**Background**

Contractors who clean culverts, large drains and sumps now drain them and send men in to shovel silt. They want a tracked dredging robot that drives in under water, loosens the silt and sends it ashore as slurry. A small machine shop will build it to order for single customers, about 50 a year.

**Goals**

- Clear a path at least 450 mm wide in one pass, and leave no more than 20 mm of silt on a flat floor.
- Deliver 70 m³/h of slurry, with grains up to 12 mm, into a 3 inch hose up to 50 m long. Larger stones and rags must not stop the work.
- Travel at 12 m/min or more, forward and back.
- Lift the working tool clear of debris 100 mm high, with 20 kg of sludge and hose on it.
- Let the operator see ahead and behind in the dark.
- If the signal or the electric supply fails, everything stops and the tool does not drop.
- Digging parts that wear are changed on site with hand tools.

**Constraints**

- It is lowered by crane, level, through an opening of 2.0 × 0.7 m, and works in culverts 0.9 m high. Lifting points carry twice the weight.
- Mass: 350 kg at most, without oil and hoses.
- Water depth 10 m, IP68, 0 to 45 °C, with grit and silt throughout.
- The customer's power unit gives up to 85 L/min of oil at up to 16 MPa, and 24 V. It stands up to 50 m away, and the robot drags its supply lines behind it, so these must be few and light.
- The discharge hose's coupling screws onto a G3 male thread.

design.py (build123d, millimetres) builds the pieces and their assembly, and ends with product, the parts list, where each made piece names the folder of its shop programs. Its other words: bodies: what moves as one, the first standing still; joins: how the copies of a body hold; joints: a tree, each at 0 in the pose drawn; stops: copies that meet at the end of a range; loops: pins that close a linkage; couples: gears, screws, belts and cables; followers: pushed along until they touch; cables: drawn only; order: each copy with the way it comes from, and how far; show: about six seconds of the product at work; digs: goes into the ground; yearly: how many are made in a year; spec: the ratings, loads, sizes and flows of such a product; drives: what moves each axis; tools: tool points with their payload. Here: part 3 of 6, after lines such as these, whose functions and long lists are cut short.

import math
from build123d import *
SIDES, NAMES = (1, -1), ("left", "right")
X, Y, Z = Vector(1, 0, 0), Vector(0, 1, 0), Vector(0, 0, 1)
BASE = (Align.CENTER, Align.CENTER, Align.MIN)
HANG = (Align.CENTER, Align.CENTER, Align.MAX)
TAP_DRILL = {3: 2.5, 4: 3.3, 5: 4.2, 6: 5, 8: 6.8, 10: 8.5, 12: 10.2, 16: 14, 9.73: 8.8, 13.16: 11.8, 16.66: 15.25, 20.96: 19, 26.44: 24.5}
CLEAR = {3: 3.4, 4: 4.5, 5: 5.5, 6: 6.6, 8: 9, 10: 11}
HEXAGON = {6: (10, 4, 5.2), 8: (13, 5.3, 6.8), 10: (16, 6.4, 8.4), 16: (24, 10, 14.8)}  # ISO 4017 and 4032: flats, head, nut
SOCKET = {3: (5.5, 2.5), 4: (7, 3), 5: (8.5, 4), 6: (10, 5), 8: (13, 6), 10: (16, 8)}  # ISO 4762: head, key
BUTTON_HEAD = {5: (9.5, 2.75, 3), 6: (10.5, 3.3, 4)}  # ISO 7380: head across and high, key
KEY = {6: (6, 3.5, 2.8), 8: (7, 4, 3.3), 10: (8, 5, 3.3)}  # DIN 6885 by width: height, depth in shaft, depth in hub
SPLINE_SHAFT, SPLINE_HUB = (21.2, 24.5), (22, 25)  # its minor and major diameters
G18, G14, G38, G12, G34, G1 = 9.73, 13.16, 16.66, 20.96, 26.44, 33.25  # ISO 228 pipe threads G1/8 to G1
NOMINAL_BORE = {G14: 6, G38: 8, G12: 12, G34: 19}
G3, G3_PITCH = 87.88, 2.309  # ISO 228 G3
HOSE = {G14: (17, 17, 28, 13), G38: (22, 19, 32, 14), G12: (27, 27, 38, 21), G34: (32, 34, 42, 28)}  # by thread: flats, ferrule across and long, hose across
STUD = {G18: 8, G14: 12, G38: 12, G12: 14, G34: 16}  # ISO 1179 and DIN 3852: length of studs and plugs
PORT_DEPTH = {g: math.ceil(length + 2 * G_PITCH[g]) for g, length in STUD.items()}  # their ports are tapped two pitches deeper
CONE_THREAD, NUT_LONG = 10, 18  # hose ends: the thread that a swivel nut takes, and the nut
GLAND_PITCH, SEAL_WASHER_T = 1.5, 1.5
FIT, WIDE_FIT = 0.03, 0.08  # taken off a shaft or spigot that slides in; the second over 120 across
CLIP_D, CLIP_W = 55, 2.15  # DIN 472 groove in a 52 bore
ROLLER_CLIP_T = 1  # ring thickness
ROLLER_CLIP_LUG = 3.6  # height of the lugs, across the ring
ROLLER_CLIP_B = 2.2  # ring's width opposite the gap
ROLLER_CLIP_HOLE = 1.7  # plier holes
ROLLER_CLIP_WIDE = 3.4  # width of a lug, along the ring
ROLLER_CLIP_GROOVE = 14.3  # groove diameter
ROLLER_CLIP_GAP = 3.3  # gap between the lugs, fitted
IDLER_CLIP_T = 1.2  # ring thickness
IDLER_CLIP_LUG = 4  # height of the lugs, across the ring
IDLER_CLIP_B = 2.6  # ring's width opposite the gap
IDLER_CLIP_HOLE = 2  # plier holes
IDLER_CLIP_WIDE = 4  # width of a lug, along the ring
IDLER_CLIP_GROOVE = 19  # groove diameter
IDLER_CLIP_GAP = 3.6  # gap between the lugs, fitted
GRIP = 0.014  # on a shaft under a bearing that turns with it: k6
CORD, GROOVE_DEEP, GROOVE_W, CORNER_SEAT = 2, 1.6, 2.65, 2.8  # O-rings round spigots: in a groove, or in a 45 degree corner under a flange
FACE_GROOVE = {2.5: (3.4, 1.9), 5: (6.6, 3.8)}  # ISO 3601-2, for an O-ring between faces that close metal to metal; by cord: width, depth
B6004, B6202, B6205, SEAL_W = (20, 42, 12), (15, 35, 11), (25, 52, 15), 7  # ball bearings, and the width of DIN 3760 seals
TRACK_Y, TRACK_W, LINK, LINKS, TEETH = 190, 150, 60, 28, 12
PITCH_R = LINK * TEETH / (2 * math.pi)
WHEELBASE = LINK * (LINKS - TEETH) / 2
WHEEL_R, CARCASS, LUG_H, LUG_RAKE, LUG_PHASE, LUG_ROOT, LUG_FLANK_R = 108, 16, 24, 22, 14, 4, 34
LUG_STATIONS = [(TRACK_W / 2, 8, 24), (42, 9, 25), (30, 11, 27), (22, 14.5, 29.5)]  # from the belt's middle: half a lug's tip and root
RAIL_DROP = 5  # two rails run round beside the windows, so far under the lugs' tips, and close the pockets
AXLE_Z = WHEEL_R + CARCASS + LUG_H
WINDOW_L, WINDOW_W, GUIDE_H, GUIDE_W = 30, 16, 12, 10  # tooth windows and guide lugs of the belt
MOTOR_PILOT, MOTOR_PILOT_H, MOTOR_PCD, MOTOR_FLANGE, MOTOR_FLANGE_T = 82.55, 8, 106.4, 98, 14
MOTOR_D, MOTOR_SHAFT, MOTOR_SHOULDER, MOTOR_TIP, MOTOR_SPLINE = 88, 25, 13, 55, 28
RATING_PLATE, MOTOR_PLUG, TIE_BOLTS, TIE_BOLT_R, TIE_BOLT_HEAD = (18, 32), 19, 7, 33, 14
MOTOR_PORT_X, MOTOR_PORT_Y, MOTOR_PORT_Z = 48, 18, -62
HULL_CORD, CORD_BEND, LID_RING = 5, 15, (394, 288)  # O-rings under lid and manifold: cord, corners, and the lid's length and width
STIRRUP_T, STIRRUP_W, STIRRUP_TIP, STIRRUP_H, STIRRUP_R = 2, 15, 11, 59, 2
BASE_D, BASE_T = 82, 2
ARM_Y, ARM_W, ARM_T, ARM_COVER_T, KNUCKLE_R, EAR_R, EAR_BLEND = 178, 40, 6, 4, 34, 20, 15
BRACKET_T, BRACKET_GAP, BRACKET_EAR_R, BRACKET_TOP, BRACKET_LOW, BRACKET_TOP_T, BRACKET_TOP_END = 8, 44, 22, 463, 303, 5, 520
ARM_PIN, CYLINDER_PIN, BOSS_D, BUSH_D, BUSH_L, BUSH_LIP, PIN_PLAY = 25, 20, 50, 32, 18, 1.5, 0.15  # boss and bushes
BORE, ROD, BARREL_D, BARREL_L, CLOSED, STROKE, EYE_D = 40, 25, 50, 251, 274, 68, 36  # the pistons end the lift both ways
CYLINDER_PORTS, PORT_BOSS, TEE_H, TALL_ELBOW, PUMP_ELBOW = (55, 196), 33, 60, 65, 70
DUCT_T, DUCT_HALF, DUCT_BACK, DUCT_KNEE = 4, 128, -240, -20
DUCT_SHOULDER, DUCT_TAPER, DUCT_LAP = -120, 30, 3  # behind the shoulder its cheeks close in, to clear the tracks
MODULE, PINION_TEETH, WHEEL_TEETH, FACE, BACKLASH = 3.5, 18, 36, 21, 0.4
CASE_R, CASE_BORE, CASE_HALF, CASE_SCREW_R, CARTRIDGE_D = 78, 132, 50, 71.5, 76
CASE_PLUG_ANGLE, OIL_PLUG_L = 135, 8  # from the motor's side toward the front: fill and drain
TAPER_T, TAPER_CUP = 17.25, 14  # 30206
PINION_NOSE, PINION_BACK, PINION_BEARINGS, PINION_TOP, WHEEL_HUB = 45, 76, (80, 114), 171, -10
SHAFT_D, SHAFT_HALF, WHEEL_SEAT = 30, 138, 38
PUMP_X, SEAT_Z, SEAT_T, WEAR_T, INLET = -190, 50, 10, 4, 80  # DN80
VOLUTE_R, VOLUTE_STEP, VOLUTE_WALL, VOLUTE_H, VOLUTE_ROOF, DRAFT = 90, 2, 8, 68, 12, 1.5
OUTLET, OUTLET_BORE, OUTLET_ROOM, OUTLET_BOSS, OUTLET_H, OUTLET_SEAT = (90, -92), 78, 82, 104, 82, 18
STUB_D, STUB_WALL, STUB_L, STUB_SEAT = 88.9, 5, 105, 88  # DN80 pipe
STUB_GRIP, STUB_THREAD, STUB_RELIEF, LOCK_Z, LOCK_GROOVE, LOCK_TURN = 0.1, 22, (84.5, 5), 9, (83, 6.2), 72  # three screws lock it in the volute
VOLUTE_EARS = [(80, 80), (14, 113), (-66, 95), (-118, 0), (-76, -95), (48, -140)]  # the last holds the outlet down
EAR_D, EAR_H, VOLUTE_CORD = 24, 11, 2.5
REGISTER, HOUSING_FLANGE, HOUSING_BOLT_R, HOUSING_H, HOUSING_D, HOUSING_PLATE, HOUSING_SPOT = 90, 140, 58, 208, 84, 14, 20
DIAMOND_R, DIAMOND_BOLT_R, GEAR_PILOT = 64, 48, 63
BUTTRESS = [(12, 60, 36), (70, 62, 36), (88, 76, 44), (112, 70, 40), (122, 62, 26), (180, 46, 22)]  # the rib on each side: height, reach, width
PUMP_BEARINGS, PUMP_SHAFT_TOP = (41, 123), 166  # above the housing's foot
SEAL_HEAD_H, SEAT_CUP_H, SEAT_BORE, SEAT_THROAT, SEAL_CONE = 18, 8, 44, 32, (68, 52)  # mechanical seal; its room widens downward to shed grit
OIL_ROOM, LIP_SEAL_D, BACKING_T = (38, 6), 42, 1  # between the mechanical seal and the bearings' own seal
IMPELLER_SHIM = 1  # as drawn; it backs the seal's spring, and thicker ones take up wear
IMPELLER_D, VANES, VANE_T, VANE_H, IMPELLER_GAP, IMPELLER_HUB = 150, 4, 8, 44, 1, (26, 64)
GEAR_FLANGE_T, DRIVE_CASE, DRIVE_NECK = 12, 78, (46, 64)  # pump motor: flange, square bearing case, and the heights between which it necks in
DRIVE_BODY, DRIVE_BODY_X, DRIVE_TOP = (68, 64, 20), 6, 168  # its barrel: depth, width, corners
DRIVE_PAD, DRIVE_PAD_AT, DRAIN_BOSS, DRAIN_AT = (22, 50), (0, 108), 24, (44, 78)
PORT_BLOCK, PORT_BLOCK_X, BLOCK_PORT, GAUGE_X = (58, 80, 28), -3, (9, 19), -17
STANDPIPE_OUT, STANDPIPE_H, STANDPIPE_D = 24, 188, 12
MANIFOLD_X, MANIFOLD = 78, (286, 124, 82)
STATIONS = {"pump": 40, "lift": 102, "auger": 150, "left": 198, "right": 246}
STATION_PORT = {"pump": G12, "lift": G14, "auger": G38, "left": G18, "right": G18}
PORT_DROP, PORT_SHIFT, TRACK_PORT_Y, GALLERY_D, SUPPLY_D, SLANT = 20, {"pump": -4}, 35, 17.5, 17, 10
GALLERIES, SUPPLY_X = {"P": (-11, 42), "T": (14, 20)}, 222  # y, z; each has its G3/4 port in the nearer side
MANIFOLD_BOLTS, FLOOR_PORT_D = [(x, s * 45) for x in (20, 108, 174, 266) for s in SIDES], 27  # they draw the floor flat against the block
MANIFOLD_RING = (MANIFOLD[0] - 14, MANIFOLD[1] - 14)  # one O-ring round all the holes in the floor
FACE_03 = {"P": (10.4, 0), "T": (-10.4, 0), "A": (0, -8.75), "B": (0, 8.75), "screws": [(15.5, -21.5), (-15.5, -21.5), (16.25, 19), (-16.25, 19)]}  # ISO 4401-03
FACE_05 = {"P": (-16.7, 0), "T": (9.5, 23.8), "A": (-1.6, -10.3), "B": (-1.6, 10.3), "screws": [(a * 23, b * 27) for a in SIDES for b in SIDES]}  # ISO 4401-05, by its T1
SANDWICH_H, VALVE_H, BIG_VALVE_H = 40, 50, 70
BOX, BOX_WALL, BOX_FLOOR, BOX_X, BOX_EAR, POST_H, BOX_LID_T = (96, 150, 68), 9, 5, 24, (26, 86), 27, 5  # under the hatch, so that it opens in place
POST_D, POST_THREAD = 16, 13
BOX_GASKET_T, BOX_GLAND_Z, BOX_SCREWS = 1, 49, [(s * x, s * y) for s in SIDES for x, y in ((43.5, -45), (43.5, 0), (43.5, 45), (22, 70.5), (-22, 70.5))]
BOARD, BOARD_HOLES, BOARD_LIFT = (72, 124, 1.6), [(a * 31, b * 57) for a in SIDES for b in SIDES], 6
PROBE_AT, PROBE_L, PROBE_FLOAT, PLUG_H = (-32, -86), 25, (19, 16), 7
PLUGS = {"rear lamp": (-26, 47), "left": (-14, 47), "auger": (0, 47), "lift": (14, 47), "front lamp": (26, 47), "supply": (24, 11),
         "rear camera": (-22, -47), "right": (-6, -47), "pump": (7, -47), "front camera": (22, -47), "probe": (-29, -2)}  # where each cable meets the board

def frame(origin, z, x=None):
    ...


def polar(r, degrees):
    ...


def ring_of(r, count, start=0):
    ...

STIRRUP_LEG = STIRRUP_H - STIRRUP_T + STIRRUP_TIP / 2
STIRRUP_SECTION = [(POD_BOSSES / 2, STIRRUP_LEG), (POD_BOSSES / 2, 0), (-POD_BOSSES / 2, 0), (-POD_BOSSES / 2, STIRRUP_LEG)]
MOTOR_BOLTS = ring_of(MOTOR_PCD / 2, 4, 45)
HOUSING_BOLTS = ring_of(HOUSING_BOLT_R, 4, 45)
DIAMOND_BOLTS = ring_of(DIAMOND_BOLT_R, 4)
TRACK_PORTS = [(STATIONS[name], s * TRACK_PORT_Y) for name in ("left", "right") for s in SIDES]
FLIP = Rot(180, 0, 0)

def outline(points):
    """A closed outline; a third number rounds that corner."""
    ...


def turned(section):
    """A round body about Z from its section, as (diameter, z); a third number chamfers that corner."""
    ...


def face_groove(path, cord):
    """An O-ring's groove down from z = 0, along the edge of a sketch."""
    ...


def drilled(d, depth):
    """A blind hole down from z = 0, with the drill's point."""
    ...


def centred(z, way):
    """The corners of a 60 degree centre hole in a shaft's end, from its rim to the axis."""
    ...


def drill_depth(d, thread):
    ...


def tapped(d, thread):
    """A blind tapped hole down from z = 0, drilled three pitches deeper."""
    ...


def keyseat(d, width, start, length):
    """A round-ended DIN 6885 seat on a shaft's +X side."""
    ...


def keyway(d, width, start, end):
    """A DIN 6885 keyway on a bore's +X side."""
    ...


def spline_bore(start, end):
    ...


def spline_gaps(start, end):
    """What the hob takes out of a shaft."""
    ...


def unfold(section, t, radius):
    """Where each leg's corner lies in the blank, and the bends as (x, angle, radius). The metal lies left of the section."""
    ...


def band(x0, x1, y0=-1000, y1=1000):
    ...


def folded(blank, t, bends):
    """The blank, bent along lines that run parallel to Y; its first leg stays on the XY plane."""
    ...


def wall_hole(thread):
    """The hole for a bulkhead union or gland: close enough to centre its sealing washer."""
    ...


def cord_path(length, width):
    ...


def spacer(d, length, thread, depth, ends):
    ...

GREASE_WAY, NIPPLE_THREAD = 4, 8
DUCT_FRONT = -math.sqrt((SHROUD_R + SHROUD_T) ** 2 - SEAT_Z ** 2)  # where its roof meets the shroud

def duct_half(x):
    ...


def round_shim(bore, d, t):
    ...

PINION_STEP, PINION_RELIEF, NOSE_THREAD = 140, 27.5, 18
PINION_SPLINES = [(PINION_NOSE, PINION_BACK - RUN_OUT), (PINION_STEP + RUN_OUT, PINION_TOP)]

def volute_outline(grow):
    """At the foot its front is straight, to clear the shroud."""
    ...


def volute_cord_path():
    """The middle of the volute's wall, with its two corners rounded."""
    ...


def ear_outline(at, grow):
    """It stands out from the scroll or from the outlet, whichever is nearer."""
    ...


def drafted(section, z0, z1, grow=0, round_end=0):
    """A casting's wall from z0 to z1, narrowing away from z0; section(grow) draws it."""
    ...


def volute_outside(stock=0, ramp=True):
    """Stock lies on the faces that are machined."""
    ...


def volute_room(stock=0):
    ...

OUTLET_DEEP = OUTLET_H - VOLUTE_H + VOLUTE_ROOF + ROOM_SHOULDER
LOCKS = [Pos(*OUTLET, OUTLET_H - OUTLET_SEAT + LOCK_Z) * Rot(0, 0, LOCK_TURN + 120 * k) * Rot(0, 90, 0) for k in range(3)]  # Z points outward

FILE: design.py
def make_volute():
    with BuildPart() as volute:
        add(volute_outside())
        add(volute_room(), mode=Mode.SUBTRACT)
        with Locations((0, 0, FACE_GROOVE[VOLUTE_CORD][1])):
            add(face_groove(volute_cord_path(), VOLUTE_CORD), mode=Mode.SUBTRACT)
        with Locations((0, 0, VOLUTE_H)):
            Cylinder(REGISTER / 2, VOLUTE_ROOF + 1, align=HANG, mode=Mode.SUBTRACT)
            with Locations(*HOUSING_BOLTS):
                Cylinder(8 / 2, VOLUTE_ROOF + 1, align=HANG, mode=Mode.SUBTRACT)  # M8
        with Locations((*OUTLET, OUTLET_H)):
            Cylinder(STUB_SEAT / 2, OUTLET_SEAT, align=HANG, mode=Mode.SUBTRACT)
            Cylinder(OUTLET_BORE / 2, OUTLET_DEEP, align=HANG, mode=Mode.SUBTRACT)
        with Locations(*LOCKS):
            Cylinder(6 / 2, OUTLET_BOSS / 2 + 2, align=BASE, mode=Mode.SUBTRACT)  # M6
        with Locations(*VOLUTE_EARS):
            Cylinder(CLEAR[8] / 2, EAR_H, align=BASE, mode=Mode.SUBTRACT)
            with Locations((0, 0, EAR_H)):
                Cylinder(16 / 2, 3, align=BASE, mode=Mode.SUBTRACT)  # spot faces
    return volute.part


def pump_foot():
    with BuildSketch() as foot:
        add(volute_outline(VOLUTE_WALL + 1))
        with Locations(OUTLET):
            Circle(OUTLET_BOSS / 2 + 1)
        add([ear_outline(ear, 0) for ear in VOLUTE_EARS])
        add(band(DUCT_FRONT - PUMP_X, -PUMP_X), mode=Mode.SUBTRACT)  # it ends at the shroud
    return foot.sketch


def make_wear_plate():
    with BuildPart() as plate:
        with BuildSketch():
            add(pump_foot())
            with Locations(*VOLUTE_EARS):
                Circle(CLEAR[8] / 2, mode=Mode.SUBTRACT)
            Circle(INLET / 2, mode=Mode.SUBTRACT)
        extrude(amount=WEAR_T)
    return plate.part


def make_pump_seat():
    back, over = DUCT_BACK - 2 * DUCT_LAP, DUCT_T + DUCT_LAP
    roof = [(x - PUMP_X, duct_half(x) + over) for x in (DUCT_FRONT, DUCT_SHOULDER, back)]
    with BuildPart() as seat:  # faced on the welded head
        with BuildSketch():
            add(pump_foot())
            add(outline(roof + [(x, -y) for x, y in roof[::-1]]))  # roofs the duct
            with Locations(*VOLUTE_EARS):
                Circle(8 / 2, mode=Mode.SUBTRACT)  # M8
            Circle(INLET / 2, mode=Mode.SUBTRACT)
        extrude(amount=SEAT_T)
    return seat.part


def make_discharge_stub():
    bore, seat, neck = STUB_D - 2 * STUB_WALL, STUB_SEAT + STUB_GRIP, STUB_L - STUB_THREAD
    (root, width), (relief, relief_w) = LOCK_GROOVE, STUB_RELIEF
    with BuildPart() as stub:  # ISO 228 G3 for a DN80 cam lock
        add(turned([(bore, 0), (seat, 0, 1), (seat, LOCK_Z - width / 2), (root, LOCK_Z - width / 2), (root, LOCK_Z + width / 2), (seat, LOCK_Z + width / 2),
                    (seat, OUTLET_SEAT + 1), (STUB_D, OUTLET_SEAT + 1),
                    (STUB_D, neck - relief_w), (relief, neck - relief_w), (relief, neck), (G3, neck), (G3, STUB_L, 1.5), (bore, STUB_L, 0.5)]))
    return stub.part


def vane_section(grow):
    """Swept back against the anticlockwise run."""
    line = [Vector(*polar(r, a)) for r, a in ((34, 0), (55, -44), (IMPELLER_D / 2 - 5, -80))]
    with BuildSketch() as vane:
        SlotArc(Edge.make_three_point_arc(*line), VANE_T + 2 * grow)
    return vane.sketch

def impeller_casting(stock=0):
    shroud, (nose, back) = IMPELLER_GAP + VANE_H, IMPELLER_HUB
    with BuildPart() as casting:
        add(turned([(0, nose - stock), (38, nose - stock), (46, shroud - 4), (54, shroud), (IMPELLER_D + 2 * stock, shroud),
                    (IMPELLER_D + 2 * stock - stock / 3, shroud + 8 + stock),
                    (52 + 2 * stock, shroud + 8 + stock), (44 + 2 * stock, back + stock), (0, back + stock)]))
        with PolarLocations(0, VANES):
            add(drafted(vane_section, shroud, IMPELLER_GAP - stock))
    return casting.part


def make_impeller():
    with BuildPart() as impeller:
        add(impeller_casting())
        Cylinder(20 / 2, IMPELLER_HUB[1], align=BASE, mode=Mode.SUBTRACT)
        add(keyway(20, 6, *IMPELLER_HUB), mode=Mode.SUBTRACT)
    return impeller.part


def buttress_section(z, reach, width):
    w = width / 2
    half = [(w, 0), (w - 2, reach - 4), (w - 5, reach - 0.5), (0, reach), (5 - w, reach - 0.5), (2 - w, reach - 4)]
    return Pos(0, 0, z) * outline(half + [(-x, -y) for x, y in half]).face()


def housing_casting(stock=0):
    """Parted on the YZ plane."""
    top = HOUSING_H - HOUSING_PLATE
    with BuildPart() as casting:
        add(turned([(0, -6 - stock), (REGISTER - FIT + 2 * stock, -6 - stock, 0.8), (REGISTER - FIT + 2 * stock, -stock), (HOUSING_FLANGE + 2 * stock, -stock),
                    (HOUSING_FLANGE + 2 * stock, HOUSING_PLATE - stock / 6),
                    (HOUSING_D + 8, HOUSING_PLATE + 4), (HOUSING_D, HOUSING_PLATE + 8), (HOUSING_D - 14, top - 7), (HOUSING_D, top), (HOUSING_D, top + 1),
                    (0, top + 1)]))
        loft([buttress_section(*row) for row in BUTTRESS], ruled=True)
        with BuildSketch(Plane.XY.offset(top)):
            add(outline([(*p, 10) for p in ring_of(DIAMOND_R, 4)]))
        extrude(amount=HOUSING_PLATE + stock)
        add(turned([(HOUSING_D, top), (2 * DIAMOND_R, top), (2 * DIAMOND_R, top + 1.2)]), mode=Mode.SUBTRACT)  # draft
    return casting.part


CLIP_Z = PUMP_BEARINGS[1] + 15
PUMP_NOSE, PUMP_STEP = IMPELLER_HUB[0] - VOLUTE_H + 1, CLIP_Z + 3
GRUB_Z, GRUB_L = 12, 6
PUMP_SHOULDER = IMPELLER_HUB[1] - VOLUTE_H + IMPELLER_SHIM
SEAL_FACE, LIP_SEAL_BACK = PUMP_SHOULDER + SEAL_HEAD_H, PUMP_BEARINGS[0] - BACKING_T
OIL_FLOOR = LIP_SEAL_BACK - SEAL_W - OIL_ROOM[1]
OIL_MOUTH = frame((HOUSING_D / 2, 0, OIL_FLOOR + OIL_ROOM[1] / 2), X, Z)  # on the high side; water behind its plug tells of a worn seal
KEY_MOUTH = frame((HOUSING_D / 2 - 5, 0, PUMP_STEP + GRUB_Z), X, Z)  # the key for the coupling's grub screw goes in here


def make_bearing_housing():
    """From below: the mechanical seal, whose seat the slurry presses against a web; an oil room; a lip seal; two 6205; circlip groove; motor pilot."""
    web, lip = SEAL_FACE + SEAT_CUP_H, LIP_SEAL_BACK - SEAL_W
    with BuildPart() as housing:
        add(housing_casting())
        add(turned([(0, -6), (SEAL_CONE[0], -6), (SEAL_CONE[1], SEAL_FACE - 1), (SEAT_BORE, SEAL_FACE - 1, 1), (SEAT_BORE, web), (SEAT_THROAT, web),
                    (SEAT_THROAT, OIL_FLOOR), (OIL_ROOM[0], OIL_FLOOR), (OIL_ROOM[0], lip), (LIP_SEAL_D, lip), (LIP_SEAL_D, LIP_SEAL_BACK, 0.5),
                    (52, LIP_SEAL_BACK), (52, CLIP_Z), (CLIP_D, CLIP_Z), (CLIP_D, CLIP_Z + CLIP_W),
                    (52, CLIP_Z + CLIP_W), (52, CLIP_Z + 6), (54, CLIP_Z + 9), (54, HOUSING_H - 8), (GEAR_PILOT, HOUSING_H - 8),
                    (GEAR_PILOT, HOUSING_H - CORNER_SEAT), (GEAR_PILOT + 2 * CORNER_SEAT, HOUSING_H), (0, HOUSING_H)]), mode=Mode.SUBTRACT)
        with Locations(*HOUSING_BOLTS):
            Cylinder(CLEAR[8] / 2, HOUSING_PLATE, align=BASE, mode=Mode.SUBTRACT)
            with Locations((0, 0, HOUSING_PLATE - 1)):
                Cylinder(HOUSING_SPOT / 2, 6, align=BASE, mode=Mode.SUBTRACT)  # spot faces
        with Locations(*[(x, y, HOUSING_H) for x, y in DIAMOND_BOLTS]):
            Cylinder(8 / 2, HOUSING_PLATE, align=HANG, mode=Mode.SUBTRACT)  # M8
        with Locations(OIL_MOUTH):
            add([tapped(G18, PORT_DEPTH[G18]), drilled(GREASE_WAY, HOUSING_D / 3)], mode=Mode.SUBTRACT)
        with Locations(KEY_MOUTH):
            Cylinder(G18 / 2, HOUSING_D / 3, mode=Mode.SUBTRACT)  # Rp1/8
    return housing.part


PUMP_COUPLING_D, PUMP_COUPLING_L, SPACER_L = 37, HOUSING_H - 8 - PUMP_STEP, PUMP_BEARINGS[1] - PUMP_BEARINGS[0] - 15
PUMP_KEYS = [(20, 6, PUMP_NOSE + 3, 32), (20, 6, PUMP_SHAFT_TOP - 23, 20)]


def make_pump_shaft():
    shoulder, low, high, seat = PUMP_SHOULDER, PUMP_BEARINGS[0] + 15, PUMP_BEARINGS[1], 25 + GRIP
    with BuildPart() as shaft:
        add(turned([(0, PUMP_NOSE), (20 - FIT, PUMP_NOSE, 0.8), (20 - FIT, shoulder), (seat, shoulder, 0.5), (seat, low), (31, low), (31, high), (seat, high),
                    (seat, PUMP_STEP, 0.5),
                    (20 - FIT, PUMP_STEP), (20 - FIT, PUMP_SHAFT_TOP, 0.8), *centred(PUMP_SHAFT_TOP, 1)]))
        for key in PUMP_KEYS:
            add(keyseat(*key), mode=Mode.SUBTRACT)
        with Locations(Pos(0, 0, PUMP_NOSE) * FLIP):
            add(tapped(8, NOSE_THREAD), mode=Mode.SUBTRACT)
    return shaft.part


def make_bearing_spacer():
    with BuildPart() as sleeve:  # between the outer rings
        add(turned([(45, 0, 0.5), (51.8, 0, 0.5), (51.8, SPACER_L, 0.5), (45, SPACER_L, 0.5)]))
    return sleeve.part


def make_impeller_shim():
    return round_shim(20.4, 40, IMPELLER_SHIM)


def make_seal_backing():
    """Clamped under the lower bearing's outer ring, it keeps the lip seal in its seat."""
    return round_shim(36, 51.7, BACKING_T)


def make_pump_coupling():
    with BuildPart() as sleeve:
        add(turned([(20, 0, 0.5), (PUMP_COUPLING_D, 0, 1), (PUMP_COUPLING_D, PUMP_COUPLING_L, 1), (20, PUMP_COUPLING_L, 0.5)]))
        add(keyway(20, 6, 0, PUMP_COUPLING_L), mode=Mode.SUBTRACT)
        with Locations(frame((0, 0, GRUB_Z), X, Z)):
            Cylinder(5 / 2, PUMP_COUPLING_D, align=BASE, mode=Mode.SUBTRACT)  # M5 over the key
    return sleeve.part


# ================================================================ manifold and electrical box
def manifold_drillings():
    """Each as (mouth, way in, drill, depth, thread, thread depth)."""
    length, width, height = MANIFOLD
    holes, threaded = [], lambda mouth, way, g: (mouth, way, TAP_DRILL[g], drill_depth(g, PORT_DEPTH[g]), g, PORT_DEPTH[g])
    for y, z in GALLERIES.values():  # drilled from both ends, and plugged
        mouth, inward = Vector(SUPPLY_X, math.copysign(width / 2, y), z), -Y * math.copysign(1, y)
        holes += [(mouth, inward, SUPPLY_D, width / 2 - abs(y), 0, 0), threaded(mouth, inward, G34)]
        for x, way in ((0, X), (length, -X)):
            holes += [(Vector(x, y, z), way, GALLERY_D, length / 2 + 1, 0, 0), threaded(Vector(x, y, z), way, G12)]
    for name, x in STATIONS.items():
        face, d, screw = (FACE_05, 10, 6) if name == "pump" else (FACE_03, 7.5, 5)
        top = lambda at: Vector(x + at[0], at[1], height)
        for port, (y, z) in GALLERIES.items():  # they lean toward their gallery
            lean = math.radians(math.copysign(SLANT, y - face[port][1]))
            holes.append((top(face[port]), Vector(0, math.sin(lean), -math.cos(lean)), d, min(height - z, 59), 0, 0))
        for port, s in (("A", -1), ("B", 1)):
            mouth, g = Vector(x + PORT_SHIFT.get(name, 0), s * width / 2, height - PORT_DROP), STATION_PORT[name]
            holes += [(top(face[port]), -Z, d, PORT_DROP + 2, 0, 0), (mouth, -Y * s, 11 if d > 8 else 8.5, width / 2 - abs(face[port][1]), 0, 0),
                      threaded(mouth, -Y * s, g)]
        holes += [(top(at), -Z, TAP_DRILL[screw], drill_depth(screw, 12), screw, 12) for at in face["screws"]]
    for x, y in TRACK_PORTS:
        holes += [(Vector(x, y, 0), Z, 8, height - PORT_DROP, 0, 0), threaded(Vector(x, y, 0), Z, G38)]
    return holes + [(Vector(x, y, 0), Z, TAP_DRILL[8], drill_depth(8, 16), 8, 16) for x, y in MANIFOLD_BOLTS]


def make_manifold():
    with BuildPart() as block:
        Box(*MANIFOLD, align=(Align.MIN, Align.CENTER, Align.MIN))
        with Locations(Pos(MANIFOLD[0] / 2, 0, 0) * FLIP):
            add(face_groove(cord_path(*MANIFOLD_RING), HULL_CORD), mode=Mode.SUBTRACT)
        for mouth, way, d, depth, thread, thread_depth in sorted(manifold_drillings(), key=lambda hole: -hole[4]):
            with Locations(frame(mouth, -way, Vector(1, 2, 3).cross(way)) * Pos(0, 0, 0 if thread else 2)):
                add(tapped(thread, thread_depth) if thread else drilled(d, depth + 2), mode=Mode.SUBTRACT)
    return block.part


BOX_EARS = [(BOX_EAR[0], s * BOX_EAR[1]) for s in SIDES]
BOX_FOOT_L, BOX_THREAD = 2 * BOX_EAR[1] + 20, 12
BOX_OUTLINE = (*BOX[:2], 18)
BOX_ROOM = (BOX[0] - 2 * BOX_WALL, BOX[1] - 2 * BOX_WALL, BOX_OUTLINE[2] - BOX_WALL)


def make_box_post():
    return spacer(POST_D, POST_H, 6, POST_THREAD, 1)


def make_electrical_box():
    with BuildPart() as box:
        with BuildSketch():
            RectangleRounded(*BOX_OUTLINE)
        extrude(amount=BOX[2])
        with BuildSketch():
            RectangleRounded(BOX[0], BOX_FOOT_L, 6)
        extrude(amount=BOX_FLOOR)
        with BuildSketch(Plane.XY.offset(BOX_FLOOR)):
            RectangleRounded(*BOX_ROOM)
        extrude(amount=BOX[2], mode=Mode.SUBTRACT)
        for holes, d in ((BOX_EARS, CLEAR[6]), (BOARD_HOLES, 3), ([PROBE_AT], 8)):  # M3 for the standoffs, M8 for the leak probe
            with Locations(*holes):
                Cylinder(d / 2, BOX_FLOOR, align=BASE, mode=Mode.SUBTRACT)
        with Locations(*[(x, y, BOX[2]) for x, y in BOX_SCREWS]):
            add(tapped(4, BOX_THREAD), mode=Mode.SUBTRACT)
        with Locations(Pos(0, 0, BOX_GLAND_Z) * Rot(90, 0, 0)):
            Cylinder(25 / 2, BOX[1], mode=Mode.SUBTRACT)  # M25 x 1.5
    return box.part


def box_cover(t, window):
    with BuildPart() as cover:
        with BuildSketch():
            RectangleRounded(*BOX_OUTLINE)
            with Locations(*BOX_SCREWS):
                Circle(CLEAR[4] / 2, mode=Mode.SUBTRACT)
            if window:
                RectangleRounded(*BOX_ROOM, mode=Mode.SUBTRACT)
            else:
                with Locations(PLUGS["supply"]):
                    Circle(wall_hole(16) / 2, mode=Mode.SUBTRACT)
        extrude(amount=t)
    return cover.part


def make_box_lid():
    return box_cover(BOX_LID_T, False)


def make_box_gasket():
    return box_cover(BOX_GASKET_T, True)


def make_driver_board():
    with BuildPart() as board:
        with BuildSketch():
            RectangleRounded(*BOARD[:2], 3)
            with Locations(*BOARD_HOLES):
                Circle(3.2 / 2, mode=Mode.SUBTRACT)
        extrude(amount=BOARD[2])
    return board.part


# ================================================================ pods
STIRRUP_STARTS, STIRRUP_BENDS = unfold(STIRRUP_SECTION, STIRRUP_T, STIRRUP_R)


def make_pod_base():
    return round_shim(CLEAR[6], BASE_D, BASE_T)


def blank_pod_stirrup():
    """Its legs taper from the bends to the pivots."""
    length, tip = STIRRUP_STARTS[2] + STIRRUP_LEG, STIRRUP_TIP / 2
    shoulder = STIRRUP_LEG - 3 * STIRRUP_R
    half = [(tip, tip), (shoulder, STIRRUP_W / 2), (length - shoulder, STIRRUP_W / 2), (length - tip, tip)]
    with BuildSketch() as blank:
        add(outline(half + [(x, -y) for x, y in half[::-1]]))
        with Locations((length / 2, 0)):
            Circle(CLEAR[6] / 2, mode=Mode.SUBTRACT)
        with Locations((tip, 0), (length - tip, 0)):
            Circle(tip)
            Circle(CLEAR[5] / 2, mode=Mode.SUBTRACT)
    return blank.sketch


def make_pod_stirrup():
    return folded(blank_pod_stirrup(), STIRRUP_T, STIRRUP_BENDS)


# ================================================================ bought: tracks, motors, cylinders, gears
def on_track(s):
    """The place on the line between the wheels' axes for s along the belt's pitch line from the top of the sprocket; Y points outward."""
    half, s = LINK * LINKS / 2, s % (LINK * LINKS)
    run, back = s % half, s >= half
    turn = math.degrees(max(run - WHEELBASE, 0) / PITCH_R) + 180 * back
    x = min(run, WHEELBASE)
    return Pos(WHEELBASE - x if back else x, 0) * Rot(0, 0, -turn)


def lug_section(z, tip, root):
    low = WHEEL_R + CARCASS - LUG_ROOT
    with BuildSketch(Plane.XY.offset(z)) as section:
        with BuildLine():
            Line((-root, low), (root, low))
            RadiusArc((root, low), (tip, AXLE_Z), LUG_FLANK_R)
            Line((tip, AXLE_Z), (-tip, AXLE_Z))
            RadiusArc((-tip, AXLE_Z), (-root, low), LUG_FLANK_R)
        make_face()
    return section.sketch.face()


def track_lug():
    """A block with hollow flanks that widens toward the middle; its ends slope down to the belt's edges."""
    outside, edge = WHEEL_R + CARCASS, TRACK_W / 2
    wings = [[lug_section(s * z, tip, root) for z, tip, root in LUG_STATIONS] for s in SIDES]
    with BuildPart() as lug:
        for sections in (*wings, [wing[-1] for wing in wings]):
            loft(sections, ruled=True)
        with BuildSketch(Plane.YZ):
            for s in SIDES:
                add(outline([(outside, s * edge), (AXLE_Z + LUG_H, s * (edge + 1)), (AXLE_Z + LUG_H, s * (edge - 2 * LUG_RAKE))]))
        extrude(amount=LINK, both=True, mode=Mode.SUBTRACT)
    return lug.part


def track_loop(r):
    with BuildSketch() as loop:
        with Locations((WHEELBASE / 2, 0)):
            SlotCenterToCenter(WHEELBASE, 2 * r)
            SlotCenterToCenter(WHEELBASE, 2 * WHEEL_R, mode=Mode.SUBTRACT)
    return loop.sketch


def make_rubber_track():
    lugs = [LUG_PHASE + k * LINK for k in range(LINKS)]
    with BuildPart() as track:
        extrude(track_loop(WHEEL_R + CARCASS), amount=TRACK_W / 2, both=True)
        extrude(track_loop(AXLE_Z - RAIL_DROP), amount=LUG_STATIONS[-1][0] - 1, both=True)
        with Locations(*[on_track(s) for s in lugs]):
            add(track_lug())
        with BuildSketch(*[Plane.XY.offset(z) for z in (WINDOW_W / 2, -WINDOW_W / 2 - GUIDE_W)]):
            with Locations(*[on_track(s) for s in lugs]):
                add(outline([(-12, WHEEL_R + 2), (-5, WHEEL_R - GUIDE_H), (5, WHEEL_R - GUIDE_H), (12, WHEEL_R + 2)]))
        extrude(amount=GUIDE_W)
        with Locations(*[on_track(s + LINK / 2) * Pos(0, (WHEEL_R + AXLE_Z) / 2) for s in lugs]):
            Box(WINDOW_L, CARCASS + LUG_H + 8, WINDOW_W - 0.4, mode=Mode.SUBTRACT)
        with Locations((0, -AXLE_Z), (WHEELBASE, -AXLE_Z)):  # the floor presses flat the corner of a lug that rolls off it
            Box(LINK, LUG_H, TRACK_W, align=(Align.CENTER, Align.MAX, Align.CENTER), mode=Mode.SUBTRACT)
    return track.part


def hexagon(flats, z0, z1):
    """A hexagon bar with its corners turned off."""
    corners = flats / math.cos(math.radians(30))
    with BuildPart() as bar:
        with BuildSketch(Plane.XY.offset(z0)):
            RegularPolygon(corners / 2, 6)
        extrude(amount=z1 - z0)
        face, edge = 0.94 * flats, min(0.07 * flats, 0.3 * (z1 - z0))
        add(turned([(0, z0), (face, z0), (1.03 * corners, z0 + edge), (1.03 * corners, z1 - edge), (face, z1), (0, z1)]), mode=Mode.INTERSECT)
    return bar.part


MOTOR_KEY, GEAR_MOTOR_KEY = (MOTOR_SHAFT, 8, MOTOR_TIP - 36, 32), (20, 6, -37, 25)
MOTOR_PORTS = [frame((MOTOR_PORT_X, s * MOTOR_PORT_Y, MOTOR_PORT_Z), X, Z) for s in SIDES]


def orbital_motor(length):
    """Its mounting face lies on z = 0, the shaft points to +Z."""
    back = 5 - length
    with BuildPart() as motor:
        add(turned([(0, MOTOR_PILOT_H), (MOTOR_PILOT - 0.05, MOTOR_PILOT_H, 0.8), (MOTOR_PILOT - 0.05, 0), (78, 0), (78, -30), (MOTOR_D - 2, -42),
                    (MOTOR_D - 2, -84), (MOTOR_D - 5, -85), (MOTOR_D, -87),
                    (MOTOR_D, back + 20), (MOTOR_D - 4, back + 19), (MOTOR_D, back + 18), (MOTOR_D, back, 3), (0, back)]))
        with BuildSketch():
            RectangleRounded(MOTOR_FLANGE, MOTOR_FLANGE, 12)
            with Locations(*MOTOR_BOLTS):
                Circle(CLEAR[10] / 2, mode=Mode.SUBTRACT)
        extrude(amount=-MOTOR_FLANGE_T)
        with BuildSketch(Plane.YZ):
            with Locations((0, MOTOR_PORT_Z)):
                RectangleRounded(58, 34, 8)
        extrude(amount=MOTOR_PORT_X)
        with BuildSketch(Plane.XZ):
            with Locations((0, MOTOR_PORT_Z)):
                RectangleRounded(*RATING_PLATE, 2)
        extrude(amount=MOTOR_D / 2)
        with BuildSketch(Plane.XY.offset(back)):
            Circle(MOTOR_PLUG / 2)  # the drain plug, amid the tie bolts
            RegularPolygon(MOTOR_PLUG / 4, 6, mode=Mode.SUBTRACT)
            with PolarLocations(TIE_BOLT_R, TIE_BOLTS):
                Circle(TIE_BOLT_HEAD / 2)
                RegularPolygon(TIE_BOLT_HEAD / 4, 6, mode=Mode.SUBTRACT)
        extrude(amount=-5)
        with Locations(*MOTOR_PORTS):
            Cylinder(G38 / 2, PORT_DEPTH[G38], align=HANG, mode=Mode.SUBTRACT)
        add(turned([(0, MOTOR_PILOT_H), (32.1, MOTOR_PILOT_H), (32.1, -10), (42.1, -10), (42.1, -60), (0, -60)]), mode=Mode.SUBTRACT)
    return motor.part


def motor_spindle(d):
    return turned([(0, MOTOR_TIP), (d, MOTOR_TIP, 1), (d, MOTOR_SHOULDER), (32, MOTOR_SHOULDER), (32, -10.05), (42, -10.05), (42, -59.95), (0, -59.95)])


def make_motor_shaft():
    with BuildPart() as shaft:
        add(motor_spindle(MOTOR_SHAFT))
        add(keyseat(*MOTOR_KEY), mode=Mode.SUBTRACT)
        with Locations((0, 0, MOTOR_TIP)):
            Cylinder(8 / 2, 20, align=HANG, mode=Mode.SUBTRACT)
    return shaft.part


def make_auger_motor_shaft():
    with BuildPart() as shaft:
        add(motor_spindle(SPLINE_SHAFT[1]))
        add(spline_gaps(MOTOR_TIP - MOTOR_SPLINE, MOTOR_TIP), mode=Mode.SUBTRACT)
    return shaft.part


BLOCK_PORTS = [Pos(s * BLOCK_PORT[0], s * BLOCK_PORT[1], DRIVE_TOP + PORT_BLOCK[2]) for s in SIDES]
GAUGE_PORT = frame((GAUGE_X, -PORT_BLOCK[1] / 2 - 6, DRIVE_TOP + PORT_BLOCK[2] / 2), -Y, -X)
DRAIN_PORT = frame((DRAIN_AT[0], 0, DRAIN_AT[1]), X, Z)


def drive_section(z, x, depth, width, corner):
    with BuildSketch(Plane.XY.offset(z)) as section:
        with Locations((x, 0)):
            RectangleRounded(depth, width, corner)
    return section.sketch.face()


def make_pump_motor():
    """Its mounting face lies on z = 0, the shaft points down."""
    (low, high), width = DRIVE_NECK, DRIVE_BODY[1]
    barrel = drive_section(high, DRIVE_BODY_X, *DRIVE_BODY)
    with BuildPart() as motor:
        extrude(barrel, amount=DRIVE_TOP - high)
        fillet(motor.edges().group_by(Axis.Z)[-1], 6)
        loft([drive_section(low, 0, width, width, width / 2 - 2), barrel])
        with BuildSketch(Plane.XY.offset(GEAR_FLANGE_T)):
            RectangleRounded(DRIVE_CASE, DRIVE_CASE, 12, rotation=45)
            with Locations(*DIAMOND_BOLTS):
                Circle(HEXAGON[8][0], mode=Mode.SUBTRACT)  # room for the spanner
        extrude(amount=low - GEAR_FLANGE_T)
        with BuildSketch():
            add(outline([(*p, 10) for p in ring_of(DIAMOND_R, 4)]))
            with Locations(*DIAMOND_BOLTS):
                Circle(CLEAR[8] / 2, mode=Mode.SUBTRACT)
        extrude(amount=GEAR_FLANGE_T)
        add(turned([(0, -7), (GEAR_PILOT - 0.05, -7, 0.8), (GEAR_PILOT - 0.05, 0), (0, 0)]))
        with BuildSketch(Plane.XZ):
            with Locations(DRIVE_PAD_AT):
                RectangleRounded(*DRIVE_PAD, 2)  # the pad of its rating plate
        extrude(amount=width / 2 + 2)
        with Locations(DRAIN_PORT):
            Cylinder(DRAIN_BOSS / 2, DRAIN_AT[0] / 2, align=HANG)
            Cylinder(G14 / 2, PORT_DEPTH[G14], align=HANG, mode=Mode.SUBTRACT)
        add(turned([(0, -7), (20.1, -7), (20.1, 10), (32.1, 10), (32.1, 55), (0, 55)]), mode=Mode.SUBTRACT)
    return motor.part


def make_pump_motor_block():
    """The motor's port cover, with the check valve that lets the impeller run down."""
    with BuildPart() as block:
        extrude(drive_section(DRIVE_TOP, PORT_BLOCK_X, *PORT_BLOCK[:2], 5), amount=PORT_BLOCK[2])
        chamfer(block.edges().group_by(Axis.Z)[-1], 1)
        with Locations(GAUGE_PORT):
            Cylinder(DRAIN_BOSS / 2, STUD[G14], align=HANG)
            Cylinder(G14 / 2, PORT_DEPTH[G14], align=HANG, mode=Mode.SUBTRACT)
        with Locations(*BLOCK_PORTS):
            Cylinder(G12 / 2, PORT_DEPTH[G12], align=HANG, mode=Mode.SUBTRACT)
    return block.part


def make_pump_motor_shaft():
    with BuildPart() as shaft:
        add(turned([(0, -40), (20, -40, 1), (20, 10.05), (32, 10.05), (32, 54.95), (0, 54.95)]))
        add(keyseat(*GEAR_MOTOR_KEY), mode=Mode.SUBTRACT)
    return shaft.part


PISTON, CHAMBER = 56, 62  # the piston's length; where the bore starts


def cylinder_eye(x, width):
    with BuildPart() as eye:
        with Locations(Pos(x, 0, 0) * Rot(90, 0, 0)):
            Cylinder(EYE_D / 2, width)
    return eye.part


def make_cylinder_barrel():
    """Its pin lies along Y at the origin, the rod points to +X."""
    with BuildPart() as barrel:
        with Locations(Rot(0, 90, 0)):
            add(turned([(0, 0), (28, 0), (28, 20), (BARREL_D - 10, 28), (BARREL_D, 36), (BARREL_D, BARREL_L - 26), (BARREL_D - 2, BARREL_L - 25),
                        (BARREL_D, BARREL_L - 24), (BARREL_D, BARREL_L, 2),
                        (ROD + 0.1, BARREL_L), (ROD + 0.1, CHAMBER + PISTON + STROKE), (BORE, CHAMBER + PISTON + STROKE), (BORE, CHAMBER), (0, CHAMBER)]))
        add(cylinder_eye(0, BRACKET_GAP - 1))
        with Locations(Rot(90, 0, 0)):
            Cylinder(CYLINDER_PIN / 2, BRACKET_GAP, mode=Mode.SUBTRACT)
        with Locations(*[(x, 0, PORT_BOSS) for x in CYLINDER_PORTS]):
            Cylinder(G14 / 2 + 4, PORT_BOSS - BORE / 2 - 1, align=HANG)
            Cylinder(G14 / 2, PORT_DEPTH[G14], align=HANG, mode=Mode.SUBTRACT)
    return barrel.part


def make_cylinder_rod():
    with BuildPart() as rod:
        with Locations(Rot(0, 90, 0)):
            add(turned([(0, CHAMBER), (BORE - 0.1, CHAMBER), (BORE - 0.1, CHAMBER + PISTON), (ROD, CHAMBER + PISTON), (ROD, CLOSED), (0, CLOSED)]))
        add(cylinder_eye(CLOSED, ARM_W - 2 * ARM_T - 1))
        with Locations(Pos(CLOSED, 0, 0) * Rot(90, 0, 0)):
            Cylinder(CYLINDER_PIN / 2, ARM_W, mode=Mode.SUBTRACT)
    return rod.part


def bevel_teeth(teeth, mate):
    """Straight involute teeth that taper to the origin, the root cone's outer corner as (diameter, z), and the taper."""
    cone, distance = math.atan2(teeth, mate), MODULE * math.hypot(teeth, mate) / 2
    pitch_r, taper, pressure = MODULE * teeth / 2 / math.cos(cone), 1 - FACE / distance, math.radians(20)
    involute = lambda a: math.tan(a) - a

    def flank(height, side):
        r = pitch_r + height
        angle = (math.pi * MODULE / 2 - BACKLASH / 2) / 2 / pitch_r + involute(pressure) - involute(math.acos(min(1, pitch_r * math.cos(pressure) / r)))
        out = r * math.cos(angle) - pitch_r
        return Vector(distance * math.sin(cone) + out * math.cos(cone), side * r * math.sin(angle), distance * math.cos(cone) - out * math.sin(cone))

    heights = [-1.5 * MODULE, -0.4 * MODULE, 0.1 * MODULE, 0.55 * MODULE, MODULE]
    points = [flank(h, 1) for h in heights] + [flank(h, -1) for h in heights[::-1]]
    tooth = Solid.make_loft([Wire.make_polygon([p * f for p in points]) for f in (1, taper)], ruled=True)
    root = (2 * (distance * math.sin(cone) - 1.25 * MODULE * math.cos(cone)), distance * math.cos(cone) + 1.25 * MODULE * math.sin(cone))
    return [Rot(0, 0, 360 * k / teeth) * tooth for k in range(teeth)], root, taper


def make_bevel_pinion():
    teeth, (d, z), taper = bevel_teeth(PINION_TEETH, WHEEL_TEETH)
    toe, back = PINION_NOSE - 0.5, PINION_SPLINES[0][1] + 2
    with BuildPart() as pinion:
        add(turned([(0, toe), (d * toe / z, toe), (d, z), (d - 4, z + 3), (d - 4, PINION_BACK, 0.5), (26, PINION_BACK, 0.5), (26, back), (0, back)]))
        add(teeth)
        add(spline_bore(toe, back), mode=Mode.SUBTRACT)
    return pinion.part


def make_bevel_wheel():
    teeth, (d, z), taper = bevel_teeth(WHEEL_TEETH, PINION_TEETH)
    with BuildPart() as wheel:
        add(turned([(WHEEL_SEAT, WHEEL_HUB, 0.5), (60, WHEEL_HUB, 1), (60, z * taper + 1), (d * taper - 4, z * taper + 1), (d * taper, z * taper), (d, z),
                    (d - 5, z + 6), (66, z + 6), (56, CASE_HALF - 2), (45, CASE_HALF), (WHEEL_SEAT, CASE_HALF)]))
        add(teeth)
        add(keyway(WHEEL_SEAT, 10, WHEEL_HUB, CASE_HALF), mode=Mode.SUBTRACT)
    return wheel.part


# ================================================================ bought: bearings, seals, fasteners
def inner_ring(bore, d, width):
    rim = bore + 0.32 * (d - bore)
    return turned([(bore, 0, 0.3), (rim, 0), (rim, width), (bore, width, 0.3)])


def outer_ring(bore, d, width):
    """With its balls and both rubber seals."""
    rim, land = bore + 0.32 * (d - bore) + 0.1, bore + 0.7 * (d - bore)
    return turned([(rim, 0.3), (land, 0.3), (land, 0), (d, 0, 0.3), (d, width, 0.3), (land, width), (land, width - 0.3), (rim, width - 0.3)])


def make_taper_cup():
    """30206; its back lies on z = 0."""
    return turned([(49.5, 0), (62, 0, 0.8), (62, TAPER_CUP), (56.4, TAPER_CUP)])


def make_taper_cone():
    with BuildPart() as cone:
        add(turned([(30, 1.25), (37.4, 1.25), (37.4, 3.3), (36.6, 3.3), (40.3, 14.2), (45, 14.2), (45, TAPER_T), (30, TAPER_T, 0.8)]))
        with Locations(*[Rot(0, 0, 360 * k / 16) * Pos(22.98, 0, 8.77) * Rot(0, 11.93, 0) for k in range(16)]):
            Cone(3.57, 3.93, 10.8)
    return cone.part


def shaft_seal(d, outside):
    """To the sizes of DIN 3760, 7 wide. Its back lies on z = 0; pressure from +Z closes the sprung lip."""
    return turned([(outside, 0, 0.5), (outside, 7, 0.5), (outside - 3.6, 7), (outside - 4, 2), (d + 4.5, 2), (d + 4.5, 6.6), (d + 3, 6.6), (d, 5), (d + 2.6, 2),
                   (d, 0.7), (d, 0.3), (d + 3, 0)])


def make_seal_seat():
    return turned([(26, 0), (39, 0), (39, 6.5), (26, 6.5)])


def make_seat_cup():
    """The rubber cup of the seal's seat, which is squeezed into a 44 bore."""
    return turned([(39, 0), (44.8, 0), (44.8, 8, 1), (32, 8), (32, 6.5), (39, 6.5)])


def make_seal_head():
    """The sprung half of the mechanical seal, from the impeller's shim up to its seat. The slurry stands outside it, and closes the faces."""
    height = SEAL_HEAD_H
    return turned([(25, 0), (33, 0), (40, 2), (40, 4), (37, 4), (37, height - 7), (41, height - 7), (41, height - 2), (35, height - 2), (35, height),
                   (28, height), (28, height - 2), (25, height - 2)])


def make_circlip():
    with BuildPart() as ring:  # DIN 472, 52 x 2
        with BuildSketch():
            Circle(55 / 2)
            with Locations((0, -0.9)):
                Circle(23.7, mode=Mode.SUBTRACT)
            Rectangle(7.6, 55, align=(Align.CENTER, Align.MAX), mode=Mode.SUBTRACT)
        extrude(amount=2)
    return ring.part


def make_roller_clip_ring():
    inner = ROLLER_CLIP_GROOVE / 2  # it sits on the groove's floor
    across = ROLLER_CLIP_GAP / 2 + ROLLER_CLIP_WIDE / 2  # from the middle to a plier hole
    with BuildPart() as ring:
        with BuildSketch() as flat:
            with Locations((0, 0.2 * ROLLER_CLIP_B)):
                Circle(inner + 0.8 * ROLLER_CLIP_B)  # off centre: the ring thins towards its lugs
            with Locations((-across, -0.6 * inner), (across, -0.6 * inner)):
                Rectangle(ROLLER_CLIP_WIDE, inner + ROLLER_CLIP_LUG, align=(Align.CENTER, Align.MAX))
            Circle(inner + ROLLER_CLIP_LUG, mode=Mode.INTERSECT)
            Circle(inner, mode=Mode.SUBTRACT)
            Rectangle(ROLLER_CLIP_GAP, inner + 2 * ROLLER_CLIP_LUG, align=(Align.CENTER, Align.MAX), mode=Mode.SUBTRACT)
            fillet(flat.vertices(), 0.15 * ROLLER_CLIP_B)
            down = math.sqrt((inner + ROLLER_CLIP_LUG - ROLLER_CLIP_HOLE) ** 2 - across**2)
            with Locations((-across, -down), (across, -down)):
                Circle(ROLLER_CLIP_HOLE / 2, mode=Mode.SUBTRACT)  # for the pliers
        extrude(amount=ROLLER_CLIP_T)
    return ring.part


def make_idler_clip_ring():
    inner = IDLER_CLIP_GROOVE / 2  # it sits on the groove's floor
    across = IDLER_CLIP_GAP / 2 + IDLER_CLIP_WIDE / 2  # from the middle to a plier hole
    with BuildPart() as ring:
        with BuildSketch() as flat:
            with Locations((0, 0.2 * IDLER_CLIP_B)):
                Circle(inner + 0.8 * IDLER_CLIP_B)  # off centre: the ring thins towards its lugs
            with Locations((-across, -0.6 * inner), (across, -0.6 * inner)):
                Rectangle(IDLER_CLIP_WIDE, inner + IDLER_CLIP_LUG, align=(Align.CENTER, Align.MAX))
            Circle(inner + IDLER_CLIP_LUG, mode=Mode.INTERSECT)
            Circle(inner, mode=Mode.SUBTRACT)
            Rectangle(IDLER_CLIP_GAP, inner + 2 * IDLER_CLIP_LUG, align=(Align.CENTER, Align.MAX), mode=Mode.SUBTRACT)
            fillet(flat.vertices(), 0.15 * IDLER_CLIP_B)
            down = math.sqrt((inner + IDLER_CLIP_LUG - IDLER_CLIP_HOLE) ** 2 - across**2)
            with Locations((-across, -down), (across, -down)):
                Circle(IDLER_CLIP_HOLE / 2, mode=Mode.SUBTRACT)  # for the pliers
        extrude(amount=IDLER_CLIP_T)
    return ring.part


def make_shaft_nut():
    with BuildPart() as nut:  # KM6
        add(turned([(30, 0), (38, 0), (45, 2), (45, 7), (30, 7)]))
        with PolarLocations(22.5, 4):
            Box(4, 5, 7, align=BASE, mode=Mode.SUBTRACT)
    return nut.part

def parallel_key(d, width, start, length):
    with BuildPart() as key:  # DIN 6885 A
        with BuildSketch():
            SlotOverall(length, width)
        extrude(amount=KEY[width][0])
        chamfer(key.edges().group_by(Axis.Z)[0] + key.edges().group_by(Axis.Z)[-1], 0.3)
    return key.part


def grub_screw(d, length):
    with BuildPart() as screw:  # ISO 4026
        add(turned([(0, 0), (d, 0), (d, -length, 0.6), (0, -length)]))
        with BuildSketch():
            RegularPolygon(d / 4, 6, major_radius=False)
        extrude(amount=-0.46 * d, mode=Mode.SUBTRACT)
    return screw.part


def make_grease_nipple():
    with BuildPart() as nipple:  # DIN 71412 A, M6
        add(hexagon(7, 0, 3))
        add(turned([(2.5, -5.5), (6, -5.5, 0.6), (6, 3), (4.9, 4.4), (4.9, 5.8), (6.5, 6.8), (6.5, 7.9), (3.2, 10.5), (0, 10.5), (0, 0), (2.5, 0)]))
    return nipple.part


def hex_bolt(d, length):
    with BuildPart() as bolt:
        add(hexagon(HEXAGON[d][0], 0, HEXAGON[d][1]))
        add(turned([(0, 0), (d, 0), (d, -length, 0.6), (0, -length)]))
    return bolt.part


def cap_screw(d, length):
    head, key = SOCKET[d]
    with BuildPart() as screw:
        add(turned([(0, d), (head, d, d / 10), (head, 0), (d, 0), (d, -length, d / 10), (0, -length)]))
        with BuildSketch(Plane.XY.offset(d)):
            RegularPolygon(key / 2, 6, major_radius=False)
        extrude(amount=-0.55 * d, mode=Mode.SUBTRACT)
    return screw.part


def button_screw(d, length):
    head, high, key = BUTTON_HEAD[d]
    with BuildPart() as screw:
        with BuildSketch(Plane.XZ):
            with BuildLine():
                Polyline((d / 2, high), (0, high), (0, 0), (head / 2, 0), (head / 2, high / 8))
                RadiusArc((d / 2, high), (head / 2, high / 8), d)
            make_face()
        revolve(axis=Axis.Z)
        add(turned([(0, 0), (d, 0), (d, -length, d / 10), (0, -length)]))
        with BuildSketch(Plane.XY.offset(high)):
            RegularPolygon(key / 2, 6, major_radius=False)
        extrude(amount=-0.6 * high, mode=Mode.SUBTRACT)
    return screw.part


def nut(d, flats, height):
    with BuildPart() as body:
        add(hexagon(flats, 0, height))
        Cylinder(d / 2, height, align=BASE, mode=Mode.SUBTRACT)
    return body.part


def washer(bore, d, t):
    return turned([(bore, 0), (d, 0), (d, t), (bore, t)])


def make_board_standoff():
    with BuildPart() as post:
        add(hexagon(5.5, 0, BOARD_LIFT))
        Cylinder(3 / 2, BOX_FLOOR - 1, align=HANG)
        with Locations((0, 0, BOARD_LIFT)):
            Cylinder(3 / 2, 5, align=HANG, mode=Mode.SUBTRACT)
    return post.part


# ================================================================ bought: hose fittings, valves, electrics
def elbow_height(g):
    return NUT_LONG + 4 + g


def hose_mouth(g, bend, height):
    """Where the hose leaves an end that is bent so many degrees; Z runs along the hose."""
    return Pos(g, 0, height - g) * Rot(0, bend, 0) * Pos(-g, 0, HOSE[g][2] + 4 * bool(bend))


def hose_end(g, bend, height):
    """A crimped end with a swivel nut; straight, or bent toward +X."""
    flats, ferrule, reach, hose = HOSE[g]
    tube, root = 0.8 * g, -reach - 4 * bool(bend)
    with BuildPart() as end:
        add(hexagon(flats, 0, NUT_LONG))
        Cylinder(g / 2, CONE_THREAD + 1, align=BASE, mode=Mode.SUBTRACT)
        with Locations((0, 0, NUT_LONG)):
            Cylinder(tube / 2, height - g - NUT_LONG, align=BASE)
        if bend:
            with BuildSketch(Plane.XY.offset(height - g)):
                Circle(tube / 2)
            revolve(axis=Axis((g, 0, height - g), Y), revolution_arc=bend)
        with Locations(hose_mouth(g, bend, height)):
            add(turned([(0, root), (tube, root), (tube, -reach + 0.5), (ferrule, -reach + 0.5, 2), (ferrule, 0, 0.8), (hose, 0), (hose, -6), (0, -6)]))
    return end.part


UNION_HEX, UNION_NUT, UNION_IN = 8, 6, 24
NUT_SEAT = Pos(0, 0, UNION_HEX + 2)


def make_stud_end():
    """A short crimped end with a male thread and a bonded seal. It is screwed in first, while the hose's other end is free."""
    flats, ferrule, reach, hose = HOSE[G38]
    mouth = UNION_HEX + reach
    with BuildPart() as end:
        add(hexagon(flats, SEAL_WASHER_T, UNION_HEX))
        add(turned([(0, -STUD[G38]), (G38, -STUD[G38], 0.8), (G38, 0), (flats + 1, 0), (flats + 1, SEAL_WASHER_T), (ferrule, SEAL_WASHER_T), (ferrule, mouth, 0.8),
                    (hose, mouth), (hose, mouth - 6), (0, mouth - 6)]))
    return end.part


def straight_union(g, thread):
    """A port adaptor, or with a long thread a bulkhead union. Its hexagon and bonded seal bear on z = 0."""
    with BuildPart() as union:
        add(hexagon(HOSE[g][0], SEAL_WASHER_T, UNION_HEX))
        add(turned([(NOMINAL_BORE[g], -thread), (g, -thread, 0.8), (g, 0), (HOSE[g][0] + 1, 0), (HOSE[g][0] + 1, SEAL_WASHER_T), (g, SEAL_WASHER_T),
                    (g, UNION_HEX + CONE_THREAD + 3, 0.8), (NOMINAL_BORE[g], UNION_HEX + CONE_THREAD + 3)]))
        Cylinder(NOMINAL_BORE[g] / 2, UNION_HEX, align=BASE, mode=Mode.SUBTRACT)
    return union.part


RELIEF_IN, RELIEF_FLATS, RELIEF_BORE, RELIEF_SEAT, RELIEF_H, RELIEF_NUT = 16, 41, 25, 12, 36, 8


def make_relief_valve():
    """Passes the power unit's whole flow if a hose bursts in the hull; its hole also serves the leak test."""
    with BuildPart() as valve:
        add(hexagon(RELIEF_FLATS, SEAL_WASHER_T, RELIEF_SEAT))
        add(turned([(0, -RELIEF_IN), (G1, -RELIEF_IN, 1), (G1, 0), (RELIEF_FLATS + 1, 0), (RELIEF_FLATS + 1, SEAL_WASHER_T), (RELIEF_FLATS - 3, SEAL_WASHER_T),
                    (RELIEF_FLATS - 3, RELIEF_H, 2), (0, RELIEF_H)]))
        with Locations((0, 0, RELIEF_SEAT)):
            Cylinder(RELIEF_BORE / 2, RELIEF_SEAT + RELIEF_IN, align=HANG, mode=Mode.SUBTRACT)  # up to its poppet
        with Locations(*[frame((x, y, (RELIEF_SEAT + RELIEF_H) / 2), (x, y, 0), Z) for x, y in ring_of(RELIEF_BORE / 2 + 1, 6)]):
            Cylinder(RELIEF_BORE / 4, RELIEF_BORE / 2, align=BASE, mode=Mode.SUBTRACT)  # outlets
    return valve.part


def make_case_vent():
    with BuildPart() as vent:  # a sprung pin lets air and grease out, and no water in
        add(hexagon(11, 0, 5))
        add(turned([(GREASE_WAY, -OIL_PLUG_L), (G18, -OIL_PLUG_L, 0.8), (G18, 5), (7, 5), (7, 8, 1), (0, 8), (0, 0), (GREASE_WAY, 0)]))
    return vent.part


TEE_TOP, TEE_SIDE = Pos(0, 0, TEE_H + 11), frame((11, 0, TEE_H), X, Z)


def make_riser_tee():
    with BuildPart() as tee:
        add(hexagon(HOSE[G14][0], 0, 8))  # its lock nut seals it at any heading
        add(hexagon(HOSE[G14][0], TEE_H - 42, TEE_H - 24))
        add(turned([(0, -STUD[G14]), (G14, -STUD[G14], 0.8), (G14, TEE_H + 11 + CONE_THREAD + 1, 0.8), (0, TEE_H + 11 + CONE_THREAD + 1)]))
        with Locations((0, 0, TEE_H)):
            Box(17, 15, 18)
        with Locations(TEE_SIDE):
            add(turned([(0, -5), (G14, -5), (G14, CONE_THREAD + 1, 0.8), (0, CONE_THREAD + 1)]))
    return tee.part


STANDPIPE_TOP = frame((STANDPIPE_H, 0, STANDPIPE_OUT), X, Z)


def make_drain_standpipe():
    """It leads the leak oil off above the motor, so that the case stays full. Stud elbow, tube and union are drawn as one"""
    flats, knee = HOSE[G14][0], G14
    with BuildPart() as pipe:
        add(hexagon(flats + 2, 0, 10))  # its lock nut seals it at any heading
        add(turned([(0, -STUD[G14]), (G14, -STUD[G14], 0.8), (G14, STANDPIPE_OUT - knee), (0, STANDPIPE_OUT - knee)]))
        with BuildSketch(Plane.XY.offset(STANDPIPE_OUT - knee)):
            Circle(G14 / 2)
        revolve(axis=Axis((knee, 0, STANDPIPE_OUT - knee), Y), revolution_arc=90)
        with Locations(STANDPIPE_TOP):
            foot = knee - STANDPIPE_H
            add(turned([(0, foot), (STANDPIPE_D, foot), (STANDPIPE_D, -2), (G14, -2), (G14, CONE_THREAD + 1, 0.8), (0, CONE_THREAD + 1)]))
            add([hexagon(flats, foot, foot + NUT_LONG), hexagon(flats, -2 - UNION_HEX, -2)])
    return pipe.part


def make_motor_plug():
    with BuildPart() as plug:
        add(turned([(0, -STUD[G14]), (G14, -STUD[G14], 0.8), (G14, 0), (24, 0), (24, 5, 1), (0, 5)]))
        add(hexagon(19, 5, 13))
    return plug.part


def screw_plug(g, head, high, key):
    with BuildPart() as plug:  # to the sizes of DIN 908
        add(turned([(0, -STUD[g]), (g, -STUD[g], 0.8), (g, 0), (head, 0), (head, high, 0.5), (0, high)]))
        with BuildSketch(Plane.XY.offset(high)):
            RegularPolygon(key / 2, 6, major_radius=False)
        extrude(amount=-6, mode=Mode.SUBTRACT)
    return plug.part


def make_oil_plug():
    with BuildPart() as plug:  # DIN 906, flush with the casing
        add(turned([(0, 0), (G18, 0, 0.3), (G18, -OIL_PLUG_L, 0.8), (0, -OIL_PLUG_L)]))
        with BuildSketch():
            RegularPolygon(5 / 2, 6, major_radius=False)
        extrude(amount=-4, mode=Mode.SUBTRACT)
    return plug.part


def valve_block(face, size, screw):
    with BuildPart() as block:
        with BuildSketch():
            RectangleRounded(*size[:2], 3)
            with Locations(*face["screws"]):
                Circle(CLEAR[screw] / 2, mode=Mode.SUBTRACT)
        extrude(amount=size[2])
        with Locations(*[face[port] for port in "PTAB"]):
            Cylinder(screw / 2 + 1, 12, align=BASE, mode=Mode.SUBTRACT)
    return block.part


def make_sandwich_valve():
    with BuildPart() as valve:
        add(valve_block(FACE_03, (46, 84, SANDWICH_H), 5))
        with Locations(*[frame((0, s * 42, SANDWICH_H / 2), Y * s, X) for s in SIDES]):
            add(hexagon(22, 0, 12))
    return valve.part


def solenoid_valve(face, size, screw, coil, ends):
    with BuildPart() as valve:
        add(valve_block(face, size, screw))
        with Locations(*[frame((0, s * size[1] / 2, size[2] / 2 + 1), Y * s, X) for s in ends]):
            add(turned([(0, 0), (coil, 0), (coil, 50, 2), (coil / 2 + 4, 50), (coil / 2 + 4, 64, 2), (0, 64)]))
        with Locations((0, 0, size[2])):
            Box(20, 28, 17, align=BASE)  # the central plug of both coils
    return valve.part


def make_directional_valve():
    return solenoid_valve(FACE_03, (46, 72, VALVE_H), 5, 44, SIDES)


def make_pump_valve():
    return solenoid_valve(FACE_05, (70, 100, BIG_VALVE_H), 6, 60, (1,))


GLAND = {12: (17, 20, 5), 16: (22, 24, 8), 25: (30, 26, 5)}  # by thread: flats, height, cable
GLAND_THREAD, LOOM_R, LOOM_CABLES = 8, 6.5, 5


def cable_gland(d, cables=1):
    flats, height, cable = GLAND[d]
    with BuildPart() as gland:
        add(turned([(0, -GLAND_THREAD), (d, -GLAND_THREAD, 0.6), (d, 0), (flats + 2, 0), (flats + 2, SEAL_WASHER_T), (flats - 2, SEAL_WASHER_T),
                    (flats - 2, height, 2.5), (0, height)]))
        add(hexagon(flats, SEAL_WASHER_T, 5))
        add(hexagon(flats, 7, height - 5))
        with Locations(*ring_of(LOOM_R * (cables > 1), cables)):
            Cylinder(cable / 2 + 0.1, 2 * height + 2, mode=Mode.SUBTRACT)
    return gland.part


SOCKET_TAIL = 22
